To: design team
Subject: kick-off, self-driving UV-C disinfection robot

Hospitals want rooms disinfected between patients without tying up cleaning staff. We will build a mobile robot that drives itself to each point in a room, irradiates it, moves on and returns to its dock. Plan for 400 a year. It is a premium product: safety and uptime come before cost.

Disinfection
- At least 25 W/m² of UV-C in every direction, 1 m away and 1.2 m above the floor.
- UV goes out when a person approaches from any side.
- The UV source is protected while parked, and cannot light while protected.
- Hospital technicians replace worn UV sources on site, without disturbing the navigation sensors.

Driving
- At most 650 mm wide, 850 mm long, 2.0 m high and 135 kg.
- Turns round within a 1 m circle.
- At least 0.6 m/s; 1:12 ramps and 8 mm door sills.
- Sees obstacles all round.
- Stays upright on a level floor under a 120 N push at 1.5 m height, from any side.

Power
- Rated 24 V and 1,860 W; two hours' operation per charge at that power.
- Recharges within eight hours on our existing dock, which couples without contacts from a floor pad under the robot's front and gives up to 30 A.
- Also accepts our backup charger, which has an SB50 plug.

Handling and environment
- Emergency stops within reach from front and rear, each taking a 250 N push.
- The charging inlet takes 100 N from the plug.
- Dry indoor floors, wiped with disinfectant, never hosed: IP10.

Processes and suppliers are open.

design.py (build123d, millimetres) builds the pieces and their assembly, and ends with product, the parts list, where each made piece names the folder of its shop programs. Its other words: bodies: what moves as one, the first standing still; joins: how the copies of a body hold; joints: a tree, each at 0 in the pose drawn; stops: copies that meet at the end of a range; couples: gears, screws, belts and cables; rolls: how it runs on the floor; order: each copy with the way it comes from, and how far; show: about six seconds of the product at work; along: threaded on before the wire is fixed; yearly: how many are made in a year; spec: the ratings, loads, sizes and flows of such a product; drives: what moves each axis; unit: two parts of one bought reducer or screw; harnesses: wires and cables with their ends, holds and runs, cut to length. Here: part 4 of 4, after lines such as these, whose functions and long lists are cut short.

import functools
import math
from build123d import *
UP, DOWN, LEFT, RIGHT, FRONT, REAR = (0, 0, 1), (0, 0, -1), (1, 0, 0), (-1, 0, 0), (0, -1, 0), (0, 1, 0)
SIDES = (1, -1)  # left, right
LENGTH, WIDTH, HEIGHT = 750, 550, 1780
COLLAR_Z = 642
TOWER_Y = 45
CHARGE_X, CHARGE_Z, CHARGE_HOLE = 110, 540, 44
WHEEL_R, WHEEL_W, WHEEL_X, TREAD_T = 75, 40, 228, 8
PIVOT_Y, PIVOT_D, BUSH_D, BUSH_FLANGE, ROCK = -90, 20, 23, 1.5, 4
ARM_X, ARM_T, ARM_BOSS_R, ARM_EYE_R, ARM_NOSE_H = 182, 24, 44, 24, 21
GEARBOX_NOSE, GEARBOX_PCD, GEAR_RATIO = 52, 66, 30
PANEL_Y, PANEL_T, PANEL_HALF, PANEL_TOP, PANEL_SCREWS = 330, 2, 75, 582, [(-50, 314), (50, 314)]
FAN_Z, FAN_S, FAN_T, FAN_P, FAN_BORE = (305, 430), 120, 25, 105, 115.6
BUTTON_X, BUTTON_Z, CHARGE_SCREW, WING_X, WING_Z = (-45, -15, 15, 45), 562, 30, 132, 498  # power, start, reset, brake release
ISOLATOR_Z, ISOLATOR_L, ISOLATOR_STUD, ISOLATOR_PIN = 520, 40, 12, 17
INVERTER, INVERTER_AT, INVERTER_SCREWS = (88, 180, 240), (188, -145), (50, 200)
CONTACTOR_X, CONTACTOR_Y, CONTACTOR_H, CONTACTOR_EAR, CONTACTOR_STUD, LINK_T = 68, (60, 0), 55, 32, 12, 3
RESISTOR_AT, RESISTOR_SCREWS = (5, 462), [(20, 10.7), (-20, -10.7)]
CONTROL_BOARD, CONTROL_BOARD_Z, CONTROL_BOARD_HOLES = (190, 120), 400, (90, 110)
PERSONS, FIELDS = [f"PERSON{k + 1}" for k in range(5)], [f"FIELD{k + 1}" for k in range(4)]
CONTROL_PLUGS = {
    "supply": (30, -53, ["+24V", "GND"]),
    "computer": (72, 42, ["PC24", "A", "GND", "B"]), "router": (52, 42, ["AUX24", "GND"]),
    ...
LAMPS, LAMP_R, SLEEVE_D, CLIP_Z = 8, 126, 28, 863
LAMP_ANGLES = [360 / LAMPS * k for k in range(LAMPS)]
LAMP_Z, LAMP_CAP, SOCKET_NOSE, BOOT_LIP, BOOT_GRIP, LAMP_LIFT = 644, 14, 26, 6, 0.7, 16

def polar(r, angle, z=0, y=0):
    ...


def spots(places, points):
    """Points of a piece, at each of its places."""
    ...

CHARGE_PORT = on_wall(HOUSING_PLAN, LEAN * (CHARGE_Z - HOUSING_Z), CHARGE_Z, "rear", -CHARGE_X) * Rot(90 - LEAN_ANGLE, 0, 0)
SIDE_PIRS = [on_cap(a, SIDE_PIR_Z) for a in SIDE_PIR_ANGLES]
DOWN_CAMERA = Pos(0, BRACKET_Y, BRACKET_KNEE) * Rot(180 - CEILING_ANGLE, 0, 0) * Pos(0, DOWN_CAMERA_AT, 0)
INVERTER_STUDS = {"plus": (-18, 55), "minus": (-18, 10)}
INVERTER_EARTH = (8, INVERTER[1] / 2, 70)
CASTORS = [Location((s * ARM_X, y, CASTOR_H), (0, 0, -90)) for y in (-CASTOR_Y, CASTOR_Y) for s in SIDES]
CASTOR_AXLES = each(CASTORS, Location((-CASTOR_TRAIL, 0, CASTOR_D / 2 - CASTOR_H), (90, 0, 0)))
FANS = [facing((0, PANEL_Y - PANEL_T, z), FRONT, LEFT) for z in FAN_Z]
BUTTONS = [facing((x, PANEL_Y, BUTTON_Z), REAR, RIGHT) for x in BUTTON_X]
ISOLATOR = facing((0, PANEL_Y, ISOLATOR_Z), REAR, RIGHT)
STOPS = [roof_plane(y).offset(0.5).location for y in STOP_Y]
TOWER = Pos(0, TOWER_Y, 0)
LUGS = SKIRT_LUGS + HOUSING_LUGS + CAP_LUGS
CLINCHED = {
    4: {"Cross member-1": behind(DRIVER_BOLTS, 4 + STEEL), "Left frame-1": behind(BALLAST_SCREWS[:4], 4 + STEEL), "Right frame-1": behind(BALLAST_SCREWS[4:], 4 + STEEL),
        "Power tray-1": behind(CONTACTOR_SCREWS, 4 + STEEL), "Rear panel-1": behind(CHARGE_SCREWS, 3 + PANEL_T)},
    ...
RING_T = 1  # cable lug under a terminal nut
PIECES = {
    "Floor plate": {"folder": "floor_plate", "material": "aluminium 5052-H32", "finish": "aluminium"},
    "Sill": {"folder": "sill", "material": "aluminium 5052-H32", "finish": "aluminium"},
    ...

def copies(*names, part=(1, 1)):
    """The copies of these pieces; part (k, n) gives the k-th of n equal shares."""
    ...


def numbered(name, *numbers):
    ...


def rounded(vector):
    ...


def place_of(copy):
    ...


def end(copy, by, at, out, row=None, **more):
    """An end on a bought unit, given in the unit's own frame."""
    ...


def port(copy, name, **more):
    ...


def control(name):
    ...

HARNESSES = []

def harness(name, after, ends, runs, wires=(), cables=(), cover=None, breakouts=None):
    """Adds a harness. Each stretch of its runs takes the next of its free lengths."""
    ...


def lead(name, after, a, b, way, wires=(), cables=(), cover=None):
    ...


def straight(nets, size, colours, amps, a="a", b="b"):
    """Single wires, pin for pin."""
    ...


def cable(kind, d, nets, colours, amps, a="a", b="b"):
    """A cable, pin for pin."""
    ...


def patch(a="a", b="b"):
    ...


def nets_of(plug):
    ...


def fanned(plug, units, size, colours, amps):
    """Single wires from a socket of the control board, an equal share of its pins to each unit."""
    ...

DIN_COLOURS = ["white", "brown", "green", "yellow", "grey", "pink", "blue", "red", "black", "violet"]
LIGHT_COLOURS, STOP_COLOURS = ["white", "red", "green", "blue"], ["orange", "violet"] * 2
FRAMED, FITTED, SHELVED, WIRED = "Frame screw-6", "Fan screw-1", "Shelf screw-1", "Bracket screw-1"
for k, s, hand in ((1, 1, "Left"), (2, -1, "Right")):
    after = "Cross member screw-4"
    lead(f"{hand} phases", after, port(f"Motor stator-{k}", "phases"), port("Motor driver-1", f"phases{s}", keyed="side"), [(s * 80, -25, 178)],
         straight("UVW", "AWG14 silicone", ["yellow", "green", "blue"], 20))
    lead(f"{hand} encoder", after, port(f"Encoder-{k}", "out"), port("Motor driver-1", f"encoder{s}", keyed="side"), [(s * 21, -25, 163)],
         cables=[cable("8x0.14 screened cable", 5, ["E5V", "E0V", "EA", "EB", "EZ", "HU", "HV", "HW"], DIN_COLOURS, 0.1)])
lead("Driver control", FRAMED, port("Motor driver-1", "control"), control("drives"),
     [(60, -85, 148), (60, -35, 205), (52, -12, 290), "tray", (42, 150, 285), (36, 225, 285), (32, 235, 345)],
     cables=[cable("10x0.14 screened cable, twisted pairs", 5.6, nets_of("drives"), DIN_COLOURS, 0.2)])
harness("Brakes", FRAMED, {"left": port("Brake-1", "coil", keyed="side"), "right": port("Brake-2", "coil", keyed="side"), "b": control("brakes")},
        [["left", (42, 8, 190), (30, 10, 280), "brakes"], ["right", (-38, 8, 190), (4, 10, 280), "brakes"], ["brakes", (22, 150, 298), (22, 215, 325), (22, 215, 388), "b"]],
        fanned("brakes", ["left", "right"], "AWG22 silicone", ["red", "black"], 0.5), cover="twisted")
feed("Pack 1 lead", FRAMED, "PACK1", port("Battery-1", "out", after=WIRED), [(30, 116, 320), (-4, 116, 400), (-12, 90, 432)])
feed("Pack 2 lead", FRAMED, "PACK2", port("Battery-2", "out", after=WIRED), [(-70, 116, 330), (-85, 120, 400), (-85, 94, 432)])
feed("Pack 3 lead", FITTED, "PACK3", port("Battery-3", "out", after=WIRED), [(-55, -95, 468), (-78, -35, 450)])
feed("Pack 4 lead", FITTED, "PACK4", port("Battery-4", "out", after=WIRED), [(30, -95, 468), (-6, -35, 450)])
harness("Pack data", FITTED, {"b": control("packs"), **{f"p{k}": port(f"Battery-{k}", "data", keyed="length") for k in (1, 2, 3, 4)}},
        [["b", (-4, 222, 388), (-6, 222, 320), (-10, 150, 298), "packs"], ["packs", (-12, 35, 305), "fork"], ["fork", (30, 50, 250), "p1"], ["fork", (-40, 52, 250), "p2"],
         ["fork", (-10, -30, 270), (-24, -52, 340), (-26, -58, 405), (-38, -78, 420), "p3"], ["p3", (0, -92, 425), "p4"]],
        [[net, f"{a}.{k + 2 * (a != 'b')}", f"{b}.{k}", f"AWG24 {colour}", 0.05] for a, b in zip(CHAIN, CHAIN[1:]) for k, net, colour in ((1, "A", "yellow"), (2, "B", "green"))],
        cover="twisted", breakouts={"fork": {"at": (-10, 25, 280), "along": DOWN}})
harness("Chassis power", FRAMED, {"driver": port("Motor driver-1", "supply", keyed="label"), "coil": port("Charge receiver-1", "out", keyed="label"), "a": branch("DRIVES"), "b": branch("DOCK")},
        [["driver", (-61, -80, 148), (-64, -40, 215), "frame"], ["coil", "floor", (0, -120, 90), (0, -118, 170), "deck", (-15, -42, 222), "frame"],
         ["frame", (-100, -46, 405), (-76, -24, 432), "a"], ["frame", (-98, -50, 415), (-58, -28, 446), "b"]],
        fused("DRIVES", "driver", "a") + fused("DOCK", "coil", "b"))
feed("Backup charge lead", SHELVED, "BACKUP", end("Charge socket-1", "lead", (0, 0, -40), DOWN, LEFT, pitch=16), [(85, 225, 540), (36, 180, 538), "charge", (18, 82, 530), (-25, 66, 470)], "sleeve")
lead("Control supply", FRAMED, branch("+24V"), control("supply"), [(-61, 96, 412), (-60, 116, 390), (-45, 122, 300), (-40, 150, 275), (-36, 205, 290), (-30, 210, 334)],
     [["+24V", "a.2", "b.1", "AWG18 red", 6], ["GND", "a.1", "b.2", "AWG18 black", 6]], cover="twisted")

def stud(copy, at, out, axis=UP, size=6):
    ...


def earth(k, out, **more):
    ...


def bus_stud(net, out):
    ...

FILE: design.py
def contactor_stud(k, s, out, under=0):
    return stud(f"Contactor-{k}", (0, s * CONTACTOR_STUD, CONTACTOR_H + under), out)


def isolator_stud(s, angle):
    return stud("Isolator-1", (s * ISOLATOR_STUD, 0, -ISOLATOR_L), polar(1, angle), DOWN, 8)


for name, net, amps, a, b, way in (
        ("Isolator feed", "BAT", 107, bus_stud("BAT", LEFT), isolator_stud(1, 255), [(-12, 30, 385), (10, 55, 465), (54, 125, 480), (56, 150, 480), (50, 185, 474), (8, 255, 472)]),
        ("Isolator return", "BUS", 107, contactor_stud(1, 1, RIGHT, RING_T), isolator_stud(-1, 215), [(26, 74, 425), (52, 100, 480), (68, 150, 486), (72, 235, 488)]),
        ("Contactor feed", "BUS", 30, bus_stud("BUS", REAR), contactor_stud(1, 1, REAR), [(12, 100, 362), (40, 126, 376), (66, 104, 388)]),
        ("Inverter plus", "LAMP24", 81, contactor_stud(2, -1, FRONT), stud("Inverter-1", (*INVERTER_STUDS["plus"], INVERTER[2] + 8), RIGHT), [(74, -62, 405), (105, -92, 460)]),
        ("Inverter minus", "GND", 81, bus_stud("GND", FRONT), stud("Inverter-1", (*INVERTER_STUDS["minus"], INVERTER[2] + 8), RIGHT), [(8, -40, 372), "inverter", (8, -140, 398), (45, -168, 425), (110, -142, 466)])):
    lead(name, FITTED, a, b, way, straight([net], "35 mm2 silicone", ["black" if net == "GND" else "red"], amps))
for name, net, s, under in (("Precharge in", "LINK", 1, LINK_T), ("Precharge out", "LAMP24", -1, RING_T)):
    lead(name, FRAMED, contactor_stud(2, s, polar(1, 30 * s), under), end("Precharge resistor-1", "solder", (s * 35, 0, 8), (s, 0, 0), REAR),
         [(100, RESISTOR_AT[0] + s * 42, 415), (106, RESISTOR_AT[0] + s * 54, 446)], straight([net], "AWG16 silicone", ["red"], 1.6), cover="sleeve")
harness("Contactor coils", FRAMED, {"k1": port("Contactor-1", "coil", keyed="length"), "k2": port("Contactor-2", "coil", keyed="length"), "b": control("coils")},
        [["k1", (90, 74, 424), "fork"], ["k2", (88, 25, 432), "fork"], ["fork", (85, 112, 320), (64, 130, 280), (56, 150, 272), (15, 200, 295), (8, 207, 345), "b"]],
        fanned("coils", ["k1", "k2"], "AWG24", ["red", "black", "white", "grey"], 0.2), cover="twisted", breakouts={"fork": {"at": (98, 102, 390), "along": DOWN}})
harness("Left lamp monitor", FITTED, {"m1": port("Ballast-1", "monitor", keyed="length"), "m2": port("Ballast-2", "monitor", keyed="length"),
                                      "on": port("Inverter-1", "remote", keyed="length"), "b": control("left lamps")},
        [["on", (222, 20, 432), "fork"], ["m1", (208, 30, 418), "fork"], ["m2", "fork"], ["fork", (175, 190, 425), (110, 215, 422), "b"]],
        fanned("left lamps", ["m1", "m2", "on"], "AWG24", ["white", "brown"], 0.02), cover="twisted", breakouts={"fork": {"at": (205, 125, 420), "along": REAR}})

harness("Right lamp monitor", FITTED, {"m3": port("Ballast-3", "monitor", keyed="length"), "m4": port("Ballast-4", "monitor", keyed="length"), "b": control("right lamps")},
        [["m4", (-208, 30, 418), "fork"], ["m3", "fork"], ["fork", (-175, 185, 430), (-112, 208, 424), "b"]],
        fanned("right lamps", ["m3", "m4"], "AWG24", ["white", "brown"], 0.02), cover="twisted", breakouts={"fork": {"at": (-205, 125, 420), "along": REAR}})
for name, a, b, way in (
        ("Left mains", port("Inverter-1", "left"), port("Ballast-1", "mains-1"), [(228, -20, 362), (230, -11, 315)]),
        ("Right mains", port("Inverter-1", "right"), port("Ballast-4", "mains1"), [(195, -68, 520), "mains left", "mains right", (-190, -45, 505), (-232, -15, 335)]),
        ("Left mains link", port("Ballast-1", "mains1"), port("Ballast-2", "mains-1"), [(222, TOWER_Y, 292)]),
        ("Right mains link", port("Ballast-4", "mains-1"), port("Ballast-3", "mains1"), [(-222, TOWER_Y, 292)])):
    lead(name, SHELVED, {**a, "keyed": "label"}, {**b, "keyed": "label"}, way, cables=[cable("3x1 mains cable", 6.3, ["L", "N", "PE"], ["brown", "blue", "green-yellow"], 3.4)])
for name, after, a, b, way in (
        ("Deck earth", FITTED, stud("Inverter-1", INVERTER_EARTH, DOWN, REAR), earth(1, FRONT), [(200, -42, 250), (220, -10, 230)]),
        ("Floor earth", FITTED, earth(2, RIGHT), earth(4, REAR, after="Earth screw-4"), [(190, 170, 236), (172, 171, 219), (180, 152, 125), (188, 138, 58)]),
        ("Tower earth", "Tower screw-1", earth(3, REAR), earth(5, FRONT, after="Earth screw-5"), [(-232, 85, 260), (-230, 95, 340), (-215, 60, 490), "earth", (-85, 42, 570), (-90, 50, 618)])):
    lead(name, after, a, b, way, [["PE", "a.1", "b.1", "2.5 mm2 green-yellow"]])
for k, angle in enumerate((270, 315, 0, 45, 90, 135, 180, 225)):
    socket = f"Lamp socket-{LAMP_ANGLES.index(angle) + 1}"
    way = [[(135, -80, 548), (45, -100, 568)], [(140, -18, 548), (92, -40, 558)], [(146, 10, 555)], [(150, 80, 550), (105, 90, 570)]][k % 4]
    lead(f"Lamp lead {k + 1}", "Tower screw-1", port(f"Ballast-{k // 2 + 1}", f"lamp{SIDES[1 - k % 2]}", keyed="length"), end(socket, "lead", (0, 0, -22), DOWN, LEFT, pitch=3),
         spots([TOWER * Rot(0, 0, 180 * (k // 4))], way), straight(["FOOT_A", "FOOT_B", "HEAD_A", "HEAD_B"], "AWG20 PTFE 600 V", ["white", "white", "blue", "blue"], 2.1), cover="white sleeve")

# Safety controller, buttons and fans. Each stop button's lead has a loop, so that its strip can be held 150 off while it is plugged in
for name, way in (("safety in", [(58, 240, 425), (94, 282, 398)]), ("safety out", [(64, 225, 402), (94, 254, 385)])):
    lead(name.capitalize(), FITTED, port("Safety controller-1", name), control(name), way,
         [[net, f"a.{k}", f"b.{k}", f"AWG24 {DIN_COLOURS[k % 10]}", {"SAFE24": 1.6, "LIFT": 1}.get(net, 0.2)] for k, net in enumerate(nets_of(name), 1)], cover="braid")
for k, name, way in ((1, "front stop", [(25, -262, 392), (62, -215, 410), (30, -175, 440), (-15, -215, 420), (-48, -222, 395), "strap",
                                        (-82, -125, 430), (-82, -70, 535), (-80, -40, 550), "stop front", "stop rear", (-72, 195, 508), (-38, 208, 455)]),
                     (2, "rear stop", [(-30, 262, 558), (-110, 268, 545), (-130, 262, 490), (-60, 258, 462), (-14, 220, 446)])):
    lead(name.capitalize(), SHELVED, port(f"Stop contacts-{k}", "out", keyed="yellow sleeve"), control(name), way, straight(nets_of(name), "AWG22", STOP_COLOURS, 0.03), cover="yellow sleeve")
SWITCHES = copies("Button body", "Release body")
harness("Buttons", FITTED, {"b": control("buttons"), **{f"s{k}": end(name, "solder", (0, 0, -37), DOWN, LEFT, pitch=5.5) for k, name in enumerate(SWITCHES, 1)}},
        [*[[f"s{k + 1}", (x, 268, BUTTON_Z - 8), "fork"] for k, x in enumerate(BUTTON_X)], ["fork", (32, 215, 450), "b"]],
        [[net, f"s{k % 4 + 1}.{k // 4 + 1}", f"b.{k + 1}", f"AWG24 {DIN_COLOURS[k]}", 1 if "PUSH" in net else 0.05] for k, net in enumerate(nets_of("buttons"))],
        cover="sleeve", breakouts={"fork": {"at": (16, 232, 512), "along": DOWN}})
for k, name in enumerate(("lower fan", "upper fan")):
    x, z = -CONTROL_PLUGS[name][0], CONTROL_BOARD_Z + CONTROL_PLUGS[name][1]
    lead(name.capitalize(), FITTED, end(f"Fan frame-{k + 1}", "lead", (-SIDES[k] * 56, 35, FAN_T), UP, LEFT, pitch=1.6), control(name), [(x, 235, z - 8)],
         straight(nets_of(name), "AWG24", ["red", "black"], 0.2), cover="twisted")

# Scanners, lights and the computer
harness("Right side", FITTED,
        {"io": port("Scanner-1", "io", keyed="A-coded"), "data": port("Scanner-1", "data", keyed="D-coded"), "light": port("LED strip-2", "in"),
         "safety": control("front scanner"), "lan": port("Router-1", "lan1"), "dimmer": control("right light")},
        [["io", (-172, -200, 345), (-195, -135, 255), "right front"], ["data", (-150, -215, 360), (-185, -135, 262), "right front"],
         ["light", (-175, -145, 188), (-170, -145, 218), (-182, -118, 238), "right front"], ["right front", "right rear", (-190, 150, 255), "fork"],
         ["fork", (-128, 172, 385), (-95, 222, 385), (-74, 210, 364), "safety"], ["fork", (-132, 185, 400), (-112, 222, 395), "lan"], ["fork", (-120, 172, 385), (-70, 222, 385), "dimmer"]],
        straight(nets_of("right light"), "AWG24", LIGHT_COLOURS, 0.4, "light", "dimmer"),
        [cable("8x0.25 sensor cable", 6.3, nets_of("front scanner"), DIN_COLOURS, 0.2, "io", "safety"), patch("data", "lan")],
        cover="braid", breakouts={"fork": {"at": (-145, 166, 325), "along": UP}})
lead("Left light", FITTED, port("LED strip-1", "in"), control("left light"),
     [(175, 175, 188), (170, 175, 218), (150, 178, 240), "rear left", (72, 200, 260), (54, 208, 340)], straight(nets_of("left light"), "AWG24", LIGHT_COLOURS, 0.4), cover="sleeve")
lead("Rear scanner", FITTED, port("Scanner-2", "io", keyed="A-coded"), control("rear scanner"), [(170, 256, 355), (90, 235, 362)],
     cables=[cable("8x0.25 sensor cable", 6.3, nets_of("rear scanner"), DIN_COLOURS, 0.2)])
lead("Rear scanner data", FITTED, port("Scanner-2", "data", keyed="D-coded"), port("Router-1", "lan3"),
     [(150, 300, 352), (100, 306, 352), (66, 285, 300), (58, 272, 250), "rear middle", (-40, 276, 270), (-52, 282, 360), (-82, 290, 390)], cables=[patch()])
lead("Computer network", FITTED, port("Computer-1", "lan"), port("Router-1", "lan2"), [(-140, 282, 408)], cables=[patch()])
lead("Computer supply", FITTED, port("Computer-1", "supply"), control("computer"), [(-160, 215, 420), (-100, 222, 440)],
     [[net, f"a.{k}", f"b.{k}", size, amps] for k, (net, size, amps) in
      enumerate(zip(nets_of("computer"), ("AWG20 red", "AWG24 yellow", "AWG20 black", "AWG24 green"), (2.5, 0.05, 2.5, 0.05)), 1)], cover="twisted")
lead("Router supply", FITTED, port("Router-1", "supply"), control("router"), [(-85, 245, 410), (-56, 212, 438)], straight(nets_of("router"), "AWG22", ["red", "black"], 0.3), cover="twisted")

# Sensors in the tower; those in the cap's wall have long tails, and are plugged in before it is lowered
lead("Cover sensor", "Tower screw-1", port("Cover sensor-1", "out"), control("cover"), [(42, 185, 575), (8, 212, 530), (10, 210, 460)],
     straight(nets_of("cover"), "AWG26 PTFE", ["brown", "black", "blue"], 0.02), cover="sleeve")
WATCHERS = dict(zip([f"p{k + 1}" for k in range(len(PERSONS))], copies("Person sensor", "Side sensor")))
harness("Cap loom", WIRED,
        {"eye": port("Depth camera-1", "usb"), "down": port("Floor camera-1", "usb"), **{name: port(copy, "out", keyed="side") for name, copy in WATCHERS.items()},
         "usb1": port("Computer-1", "usb1"), "usb2": port("Computer-1", "usb2"), "b": control("persons")},
        [["eye", "top"], ["down", (62, -45, 1762), (40, 20, 1738), "top"], ["p1", (60, 30, 1717), "top"], ["p2", (-60, 30, 1717), "top"],
         ["p3", (95, 30, 1700), (60, -5, 1690), (18, 30, 1700), "top"], ["p4", (-30, 150, 1730), (-70, 100, 1745), (-40, 45, 1742), "top"], ["p5", (-95, 30, 1700), (-60, -5, 1690), (-18, 30, 1700), "top"],
         ["top", (0, 146, 1692), "head", (0, 70, 1668), (0, TOWER_Y, 1640), (0, TOWER_Y, 1200), (0, TOWER_Y, 635), (0, 55, 565), "mast", (-5, 200, 532), "fork"],
         ["fork", (-150, 238, 450), "usb1"], ["fork", (-150, 258, 450), "usb2"], ["fork", (-60, 245, 470), (-10, 220, 424), "b"]],
        fanned("persons", list(WATCHERS), "AWG28 PTFE", ["brown", "black", "blue"], 0.02),
        [{"kind": "USB cable", "d": 4, "from": "eye", "to": "usb1", "amps": 0.7}, {"kind": "USB cable", "d": 3, "from": "down", "to": "usb2", "amps": 0.4}],
        cover="braid", breakouts={"top": {"at": (0, 95, 1720), "along": REAR}, "fork": {"at": (-45, 240, 500), "along": (-1, 0.2, -0.5)}})

# ---------------------------------------------------------------- order of assembly
def put(what, way=None, travel=40):
    step = {"put": [what] if isinstance(what, str) else what}
    return {**step, "from": [round(v, 4) for v in way], "travel": travel} if way else step


def led(what, *path):
    return {"put": what, "path": [[round(v, 2) for v in move] for move in path]}


def group(name, steps, way, travel):
    return [{"group": name, "steps": steps}, put("@" + name, way, travel)]


def axis_of(place):
    return Plane(place).z_dir


SHELL_LUGS = {"Front skirt-1": (1, 2, 3, 4), "Rear skirt-1": range(5, 15), "Left flank-1": (15, 16, 17), "Right flank-1": (18, 19, 20),
              "Front strip-1": (21,), "Rear strip-1": (22,), "Cap-1": (23, 24, 25, 26)}
NUT_SHEETS = {name: sheet for d, sheets in CLINCHED.items() for name, sheet in zip(copies(f"M{d} clinch nut"), [sheet for sheet in sheets for _ in sheets[sheet]])}
LUG_NAMES = copies("Shell lug", "Cap lug")
GEARMOTOR_FIXED = ("Gearbox", "Output bearing", "Shaft seal", "Motor stator", "Brake", "Encoder")
WHEEL_PARTS = ("Wheel key", "Wheel hub", "Hub washer", "Hub screw", "Wheel rim", "Wheel tread", "Wheel screw")
CASTOR_PARTS = ("Castor plate", "Castor fork", "Castor wheel")
HANDS = [(1, 1, "left"), (2, -1, "right")]
CORNERS = ["front left", "front right", "rear left", "rear right"]
SEALS = {hand: [f"{hand.title()} {where} seal-1" for where in ("front", "rear")] for _, _, hand in HANDS}


def sheet_steps(sheet):
    """A sheet piece, and its clinch nuts from each side."""
    sides = {}
    for name in [name for name, own in NUT_SHEETS.items() if own == sheet]:
        sides.setdefault(tuple(rounded(axis_of(place_of(name)))), []).append(name)
    return [put(sheet), *[put(names, way, 10) for way, names in sides.items()]]


def shell_steps(shell):
    steps = [put(shell)]
    for k in SHELL_LUGS[shell]:
        steps += [put(LUG_NAMES[k - 1], Plane(LUGS[k - 1]).y_dir, 25), put(f"Insert-{k}", DOWN, 15)]
    return steps


def stop_steps(k):
    out = axis_of(STOPS[k - 1])
    return [put(f"Stop surround-{k}", out), put([f"Stop body-{k}", f"Stop head-{k}"], out), put(f"Stop nut-{k}", -out, 20), put(f"Stop contacts-{k}", -out, 20)]


def castor_screw_steps(screws):
    return [led(screws[k::2], (0, 0, -22), (s * 120, 0, 0)) for k, s in enumerate(SIDES)]


def rocker_steps(k, s):
    def own(*names):
        return copies(*names, part=(k, 2))
    out, inward = (s, 0, 0), (-s, 0, 0)
    return [put(own("Rocker")), put(own("Pivot bush")[0], out), put(own("Pivot bush")[1], inward),
            *group(f"front castor {k}", [put(own("Castor pad")), put(copies(*CASTOR_PARTS, part=(k, 4)), DOWN), *castor_screw_steps(own("Front castor screw"))], DOWN, 60),
            put(own("Pad screw"), UP),
            put(own(*GEARMOTOR_FIXED, "Gearbox output", "Output bearing inner ring", "Motor rotor"), inward, 80), put(own("Gearbox screw"), out),
            put(own("Wheel key"), (0, s, 0), 10), put(own("Wheel hub"), out), put(own("Hub washer"), out), put(own("Hub screw"), out)]


# Every screw of the running gear and of the tower goes in with medium threadlocker; wheel and hub screws take 10 N m
# Blocks and rockers are threaded onto the shaft on the bench, so that it lines the blocks up before they are dowelled and screwed down
BOGIES = [put("Pivot shaft-1")]
for k, s, hand in HANDS:
    BOGIES += [*group(f"{hand} block", [put(f"Pivot block-{k}"), put(f"Block dowel-{k}", DOWN, 15)], (s, 0, 0), 70), *group(f"{hand} rocker", rocker_steps(k, s), (s, 0, 0), 220),
               put(f"Thrust washer-{k}", (s, 0, 0), 10), put(f"Circlip-{k}", (s, 0, 0), 10),
               put([f"Rocker buffer-{k}", f"Buffer sleeve-{k}"], (s, 0, 0)), put(f"Buffer screw-{k}", (s, 0, 0), 90)]
ORDER = [put("Floor plate-1"), *group("bogies", BOGIES, UP, 160), put(copies("Block screw"), DOWN), put(copies("Set screw"), FRONT, 25), put("Earth screw-4", UP)]
for k, s, hand in HANDS:
    ORDER += group(f"{hand} wall", sheet_steps(f"Chassis wall-{k}"), UP, 130)
    ORDER += group(f"{hand} rear castor", [put(f"Castor bridge-{k}"), put(copies(*CASTOR_PARTS, part=(k + 2, 4)), DOWN, 70),
                                           *castor_screw_steps(copies("Rear castor screw", part=(k, 2))), put(copies("Castor nut", part=(k, 2)), UP)], UP, 120)
ORDER += [put(copies("Wall screw", "Bridge screw"), UP)]
for k, s, hand in HANDS:
    ORDER += [*group(f"{hand} wheel", [put(f"Wheel rim-{k}"), {"put": [f"Wheel tread-{k}"], "in_place": "poured"}], (s, 0, 0), 80),
              put(copies("Wheel screw", part=(k, 2)), (s, 0, 0), 70)]
ORDER += [
    put(["Charge receiver-1", "Tie mount-1"], UP, 200), put(copies("Receiver screw"), UP),
    *group("cross member", [*sheet_steps("Cross member-1"), put("Motor driver-1", REAR), put(copies("Driver screw"), REAR)], UP, 120),
    *[put(copies("Cross member screw", part=(k, 2)), (s, 0, 0), 15) for k, s, _ in HANDS],
    put(numbered("Pack peg", 1, 2, 5, 6, 7, 8), UP, 190), put(numbered("Battery", 1, 2), REAR, 340),
    *group("pack clamp", [*sheet_steps("Pack clamp-1"), put("Battery pad-1", DOWN)], UP, 190), *[put(copies("Clamp screw", part=(k, 2)), (s, 0, 0), 170) for k, s, _ in HANDS],
    *group("deck", [put("Deck-1"), put(copies("Waist wall"), DOWN), put(copies("Waist screw"), DOWN),
                    *[step for k, s, _ in HANDS for step in (led([f"LED strip-{k}"], (7 * s, -s, 0), (30 * s, -30 * s, 0)), put(f"End diffuser-{k}", (0, -s, 0)), put(f"Side diffuser-{k}", (s, 0, 0)))],
                    put(copies("Edge guard", "Deck grommet") + numbered("Tie mount", 2, 3, 4, 5), UP), put("Tie mount-17", DOWN)], UP, 70),
    put(copies("Deck screw"), UP), *[put([f"Scanner-{k}", f"Scanner hood-{k}"], UP, 70) for k in (1, 2)], put(copies("Scanner screw"), UP),
    *group("frame", [
        *sheet_steps("Bulkhead-1"), put(copies("Bulkhead grommet", "Bulkhead guard") + numbered("Standoff", *range(5, 11)), REAR),
        put("Control board-1", REAR), put(numbered("Board screw", *range(5, 11)), REAR),
        *[step for k, s, hand in HANDS for step in (
            *group(f"{hand} frame", sheet_steps(f"{hand.title()} frame-1") + [put("Precharge resistor-1", RIGHT), put(copies("Resistor screw"), RIGHT)] * (s > 0), (s, 0, 0), 40),
            put(copies("Bulkhead screw", part=(k, 2)), (s, 0, 0)))],
        *group("power tray", [*sheet_steps("Power tray-1"), put(numbered("Tie mount", 13, 18, 19), DOWN), put(numbered("Standoff", 1, 2, 3, 4) + copies("Contactor"), UP), put(copies("Contactor screw"), UP),
                              *group("power board", [put("Power board-1"), put(copies("Power stud"), UP)], UP, 80),
                              put("Contactor link-1", UP), put(numbered("Board screw", 1, 2, 3, 4) + ["Terminal nut-1"], UP)], FRONT, 170),
        *[put(copies("Tray screw", part=(k, 2)), (s, 0, 0)) for k, s, _ in HANDS], led(["Tie mount-14"], (10, 0, 0), (0, -40, 0))], UP, 60),
    *[led(copies("Frame screw", part=(k, 2)), (0, 0, 25), (s * 160, 0, 0)) for k, s, _ in HANDS],
    *[step for k, s, _ in HANDS for step in (put(copies("Ballast", part=(k, 2)), (s, 0, 0)), put(copies("Ballast screw", part=(k, 2)), (s, 0, 0)))],
    put(numbered("Pack peg", 3, 4), UP), put(numbered("Battery", 3, 4), UP, 100),
    *group("upper strap", [put("Battery strap-1"), put("Battery pad-2", DOWN), put(numbered("Tie mount", 15, 20), UP)], UP, 190), put(copies("Strap screw"), UP),
    put(copies("Inverter", "Computer", "Router", "Safety controller"), UP, 100), put(copies("Inverter screw", "Computer screw"), UP),
    *group("rear panel", [*sheet_steps("Rear panel-1"), *[put(list(pair), REAR, 50) for pair in zip(SWITCHES, copies("Button", "Release button"))], put(copies("Button nut"), FRONT),
                          put(copies("Isolator", "Isolator spindle"), FRONT), put("Isolator nut-1", REAR), put("Isolator knob-1", REAR), put("Charge socket-1", REAR, 50), put(copies("Charge socket screw"), REAR),
                          *[step for k in (1, 2) for step in group(f"stay {k}", sheet_steps(f"Panel stay-{k}"), FRONT, 40)], put(numbered("Stay screw", 1, 2), REAR)], UP, 40),
    led(copies("Panel screw"), (0, 0, 200), (0, -50, 0), (320, 0, 0)),
    *[led([f"Fan frame-{k}", f"Fan rotor-{k}"], (0, -40, 0), (0, 0, FAN_Z[1] + 5 - z), (320, 0, 0)) for k, z in enumerate(FAN_Z, 1)], put(copies("Fan screw"), REAR),
    put(numbered("Terminal nut", 2, 3, 4, 5, 6, 8, 9, 10) + numbered("Earth screw", 1, 2), UP, 20), put("Terminal nut-7", REAR, 20), put(copies("Isolator terminal nut"), FRONT, 20),
    *group("shelf", [put("Tower shelf-1"), put(copies("Tower post", "Shelf guard") + numbered("Tie mount", *range(6, 12), 16), UP), put(copies("Post screw"), DOWN)], UP, 40),
    put(copies("Shelf screw") + numbered("Stay screw", 3, 4), UP),
    *group("tower", [
        put("Tower foot-1"), put(copies("Lamp socket", "Foot grommet"), DOWN), put(copies("Socket screw") + ["Earth screw-5"], DOWN),
        put(copies("Lamp boot", "Cover sensor"), UP), put("Small sensor nut-4", DOWN),
        put("Mast-1", UP), put(numbered("Tower screw", 5, 6, 7, 8), DOWN),
        *[put(copies(name, part=(k + 1, LAMPS)), polar(1, a), 20) for k, a in enumerate(LAMP_ANGLES) for name in ("Reflector", "Reflector screw", "Lamp clip", "Clip screw")],
        put(copies("Clip liner"), UP), put("Tower head-1", UP),
        put(numbered("Tower screw", 9, 10, 11, 12) + copies("Lamp grip", "Head grommet") + ["Tie mount-12"], UP)], UP, 60),
    put(numbered("Tower screw", 1, 2, 3, 4), UP), put("Earth screw-3", UP),
    *group("sensor head", [put("Sensor bracket-1"), put("Floor camera-1", axis_of(DOWN_CAMERA), 15), put(numbered("Camera screw", 3, 4), -axis_of(DOWN_CAMERA)),
                           put(copies("Depth camera", "Person sensor"), FRONT), put(numbered("Camera screw", 1, 2) + copies("Sensor nut"), REAR),
                           put("Sensor bezel-1", FRONT, 60), put(copies("Bezel screw"), REAR)], UP, 40),
    put(copies("Bracket screw"), UP, 20), put("Air filter-1", REAR),
    *[step for _, s, hand in HANDS for step in group(f"{hand} flank", shell_steps(f"{hand.title()} flank-1") + [put(SEALS[hand], (-s, 0, 0))], (s, 0, 0), 220)],
    *group("front strip", shell_steps("Front strip-1") + [put(copies("Front rib"), (0, 1, -1), 200)] + stop_steps(1), FRONT, 300),
    *group("rear strip", shell_steps("Rear strip-1") + [put(copies("Rear rib"), (0, -1, -1), 250)] + stop_steps(2), (0, 1, 0.2), 230),
    put(numbered("Shell screw", *range(1, 9)), DOWN, 200), put(copies("Collar screw"), UP), put("Socket cap-1", axis_of(CHARGE_PORT)),
    *group("front skirt", shell_steps("Front skirt-1"), FRONT, 220), *group("rear skirt", shell_steps("Rear skirt-1"), REAR, 580),
    put(copies("Sill"), DOWN, 20), put(copies("Skirt screw"), DOWN),
    # A lamp goes sideways into its two forks, and down into its socket; only the cap comes off to change one
    *[led([f"UV lamp-{k}", f"Quartz sleeve-{k}"], (0, 0, LAMP_LIFT), polar(45, a), polar(200, a, 120)) for k, a in enumerate(LAMP_ANGLES, 1)],
    *group("cap", shell_steps("Cap-1") + [step for k, at in enumerate(SIDE_PIRS, 1) for step in (put(f"Side sensor-{k}", axis_of(at)), put(f"Small sensor nut-{k}", -axis_of(at)))], UP, 150),
    put(numbered("Shell screw", 9, 10, 11, 12), DOWN, 15),
    *group("cover", [put("Cover sleeve-1"), put("Cover rim-1", UP), put("Cover foot-1", DOWN), put("Cover closure-1", REAR)], UP, 1160),
]

# ---------------------------------------------------------------- bodies and joints
BODIES = {"chassis": ["Floor plate-1"], "cover": copies("Cover sleeve", "Cover rim", "Cover foot", "Cover closure")}
JOINTS = []
for k, s, hand in HANDS:
    BODIES[f"{hand} rocker"] = copies("Rocker", "Pivot bush", "Castor pad", "Pad screw", "Front castor screw", "Gearbox screw", *GEARMOTOR_FIXED, part=(k, 2)) + [f"Castor plate-{k}"]
    BODIES[f"{hand} wheel"] = copies("Gearbox output", "Output bearing inner ring", *WHEEL_PARTS, part=(k, 2))
    BODIES[f"{hand} rotor"] = [f"Motor rotor-{k}"]
    JOINTS += [
        # An uneven floor moves the rocker, and the robot's weight on its two wheels holds it
        {"name": f"{hand} rocker", "type": "hinge", "on": "chassis", "moves": f"{hand} rocker", "at": (s * ARM_X, PIVOT_Y, WHEEL_R), "axis": LEFT, "range": [-ROCK, ROCK], "holds_by": "load"},
        {"name": f"{hand} wheel", "type": "hinge", "on": f"{hand} rocker", "moves": f"{hand} wheel", "at": (s * WHEEL_X, 0, WHEEL_R), "axis": LEFT},
        {"name": f"{hand} rotor", "type": "hinge", "on": f"{hand} rocker", "moves": f"{hand} rotor", "at": (s * ARM_X / 2, 0, WHEEL_R), "axis": LEFT}]
for k, corner in enumerate(CORNERS):
    BODIES[f"{corner} fork"], BODIES[f"{corner} castor"] = [f"Castor fork-{k + 1}"], [f"Castor wheel-{k + 1}"]
    JOINTS += [
        {"name": f"{corner} swivel", "type": "hinge", "on": f"{HANDS[k][2]} rocker" if k < 2 else "chassis", "moves": f"{corner} fork", "at": CASTORS[k].position, "axis": UP},
        {"name": f"{corner} castor", "type": "hinge", "on": f"{corner} fork", "moves": f"{corner} castor", "at": CASTOR_AXLES[k].position, "axis": LEFT}]
for names, piece, places, travel in ((("front stop", "rear stop"), "Stop head", STOPS, 5), (("power button", "start button", "reset button"), "Button", BUTTONS, 3),
                                     (("brake release",), "Release button", BUTTONS[3:], 3)):
    for k, name in enumerate(names):
        BODIES[name] = [f"{piece}-{k + 1}"]
        JOINTS.append({"name": name, "type": "slide", "on": "chassis", "moves": name, "at": places[k].position, "axis": -axis_of(places[k]), "range": [0, travel]})
for k, name in enumerate(("lower fan", "upper fan")):
    BODIES[name] = [f"Fan rotor-{k + 1}"]
    JOINTS.append({"name": name, "type": "hinge", "on": "chassis", "moves": name, "at": FANS[k].position, "axis": FRONT})
BODIES["isolator"] = copies("Isolator spindle", "Isolator knob")
JOINTS.append({"name": "isolator", "type": "hinge", "on": "chassis", "moves": "isolator", "at": ISOLATOR.position, "axis": REAR, "range": [0, 90], "holds_by": ["Isolator-1", "Isolator spindle-1"]})
COVER_LIFT = HEIGHT - COLLAR_Z + 20  # under a low ceiling the cover is opened at its closure and sprung off forward
JOINTS.append({"name": "cover", "type": "slide", "on": "chassis", "moves": "cover", "at": (0, TOWER_Y, COLLAR_Z), "axis": UP, "range": [0, COVER_LIFT], "loose": True})

JOINS = [
    *[[LUG_NAMES[k - 1], shell, "glue"] for shell, lugs in SHELL_LUGS.items() for k in lugs],
    *[[f"Insert-{k + 1}", name, "press"] for k, name in enumerate(LUG_NAMES)],  # set with heat
    *[[name, sheet, "press"] for name, sheet in NUT_SHEETS.items()],
    *[[name, f"{where} strip-1", "glue"] for where in ("Front", "Rear") for name in copies(f"{where} rib")],
    *[[name, seat, "glue"] for name, seat in zip(copies("Tie mount"), ["Floor plate-1"] + ["Deck-1"] * 4 + ["Tower shelf-1"] * 6 + ["Tower head-1", "Power tray-1", "Right frame-1", "Battery strap-1", "Tower shelf-1", "Deck-1"] + ["Power tray-1"] * 2 + ["Battery strap-1"])],
    *[[name, f"Rocker-{k}", "press"] for k in (1, 2) for name in copies("Pivot bush", part=(k, 2))],
    *[[f"{name}-{k}", f"{other}-{k}", how] for k in (1, 2) for name, other, how in (
        ("Wheel tread", "Wheel rim", "overmould"),
        ("LED strip", "Waist wall", "glue"), ("End diffuser", "Waist wall", "glue"), ("Side diffuser", "Waist wall", "glue"))],
    *[[name, seat, "snap"] for piece, seat in (("Circlip", "Pivot shaft-1"), ("Edge guard", "Deck-1"), ("Shelf guard", "Tower shelf-1"), ("Deck grommet", "Deck-1"), ("Bulkhead grommet", "Bulkhead-1"),
                                               ("Bulkhead guard", "Bulkhead-1"), ("Socket cap", "Left flank-1"),
                                               ("Foot grommet", "Tower foot-1"), ("Head grommet", "Tower head-1"), ("Lamp grip", "Tower head-1")) for name in copies(piece)],
    *[[f"Clip liner-{k + 1}", f"Lamp clip-{k + 1}", "snap"] for k in range(LAMPS)],
    *[[f"UV lamp-{k + 1}", f"Lamp boot-{k + 1}", "press"] for k in range(LAMPS)],  # a soft lip, from which a hand draws the lamp
    *[[f"Lamp boot-{k + 1}", seat, "press"] for k in range(LAMPS) for seat in ("Tower foot-1", f"Lamp socket-{k + 1}")],
    *[[f"Block dowel-{k}", f"Pivot block-{k}", "press"] for k in (1, 2)],
    ["Isolator knob-1", "Isolator spindle-1", "snap"],
    *[[name, "Power board-1", "solder"] for name in copies("Power stud")],
    ["Battery pad-1", "Pack clamp-1", "glue"], ["Battery pad-2", "Battery strap-1", "glue"], ["Air filter-1", "Rear panel-1", "glue"],
    *[[name, f"{hand.title()} flank-1", "glue"] for hand, names in SEALS.items() for name in names],
    *[[name, "Cover sleeve-1", "glue"] for name in copies("Cover rim", "Cover foot", "Cover closure")],  # the closure sticks to one edge and hooks to the other
]

product = {
    "name": "UV-C disinfection mobile robot",
    "yearly": 400,
    "pieces": PIECES,
    "bodies": BODIES,
    "joins": JOINS,
    "joints": JOINTS,
    "stops": [{"joint": f"{hand} rocker", "at": end, "between": [f"Rocker-{k}", f"Rocker buffer-{k}"]} for k, _, hand in HANDS for end in (-ROCK, ROCK)],
    "couples": [{"follows": f"{hand} rotor", "drive": f"{hand} wheel", "ratio": GEAR_RATIO, "between": [f"Motor rotor-{k}", f"Gearbox output-{k}"], "unit": True} for k, _, hand in HANDS],
    "drives": [{"joint": f"{hand} wheel", "by": [f"Motor stator-{k}", f"Motor rotor-{k}"], "rated": 16, "peak": 30, "speed": 573, "brake": True} for k, _, hand in HANDS],
    "rolls": {"along": FRONT, "wheels": [[f"{hand} wheel", f"Wheel tread-{k}"] for k, _, hand in HANDS] + [[f"{corner} castor", f"Castor wheel-{k + 1}"] for k, corner in enumerate(CORNERS)]},
    "harnesses": HARNESSES,
    "order": ORDER,
    "show": [{"move": {"cover": COVER_LIFT}, "seconds": 1.5}, {"light": True, "seconds": 0.5},
             {"move": {"roll": 700, "lower fan": 1440, "upper fan": 1440}, "seconds": 2},
             {"move": {"lower fan": 2160, "upper fan": 2160}, "seconds": 1},
             {"move": {"roll": 600, **{f"{corner} swivel": 180 for corner in CORNERS}, "lower fan": 2700, "upper fan": 2700}, "seconds": 0.75},
             {"move": {"roll": 200, "lower fan": 3600, "upper fan": 3600}, "seconds": 1.25}],
    "spec": {"size": [WIDTH, LENGTH, HEIGHT], "grams": 124000, "volts": 24, "watts": 1860, "run_hours": 2, "ip": 10,
             "loads": [{"on": "Stop body-1", "newtons": 250, "way": rounded(-axis_of(STOPS[0])), "at": rounded(STOPS[0].position)},
                       {"on": "Charge socket-1", "newtons": 100, "way": FRONT, "at": (CHARGE_X, PANEL_Y, CHARGE_Z)}]},
}
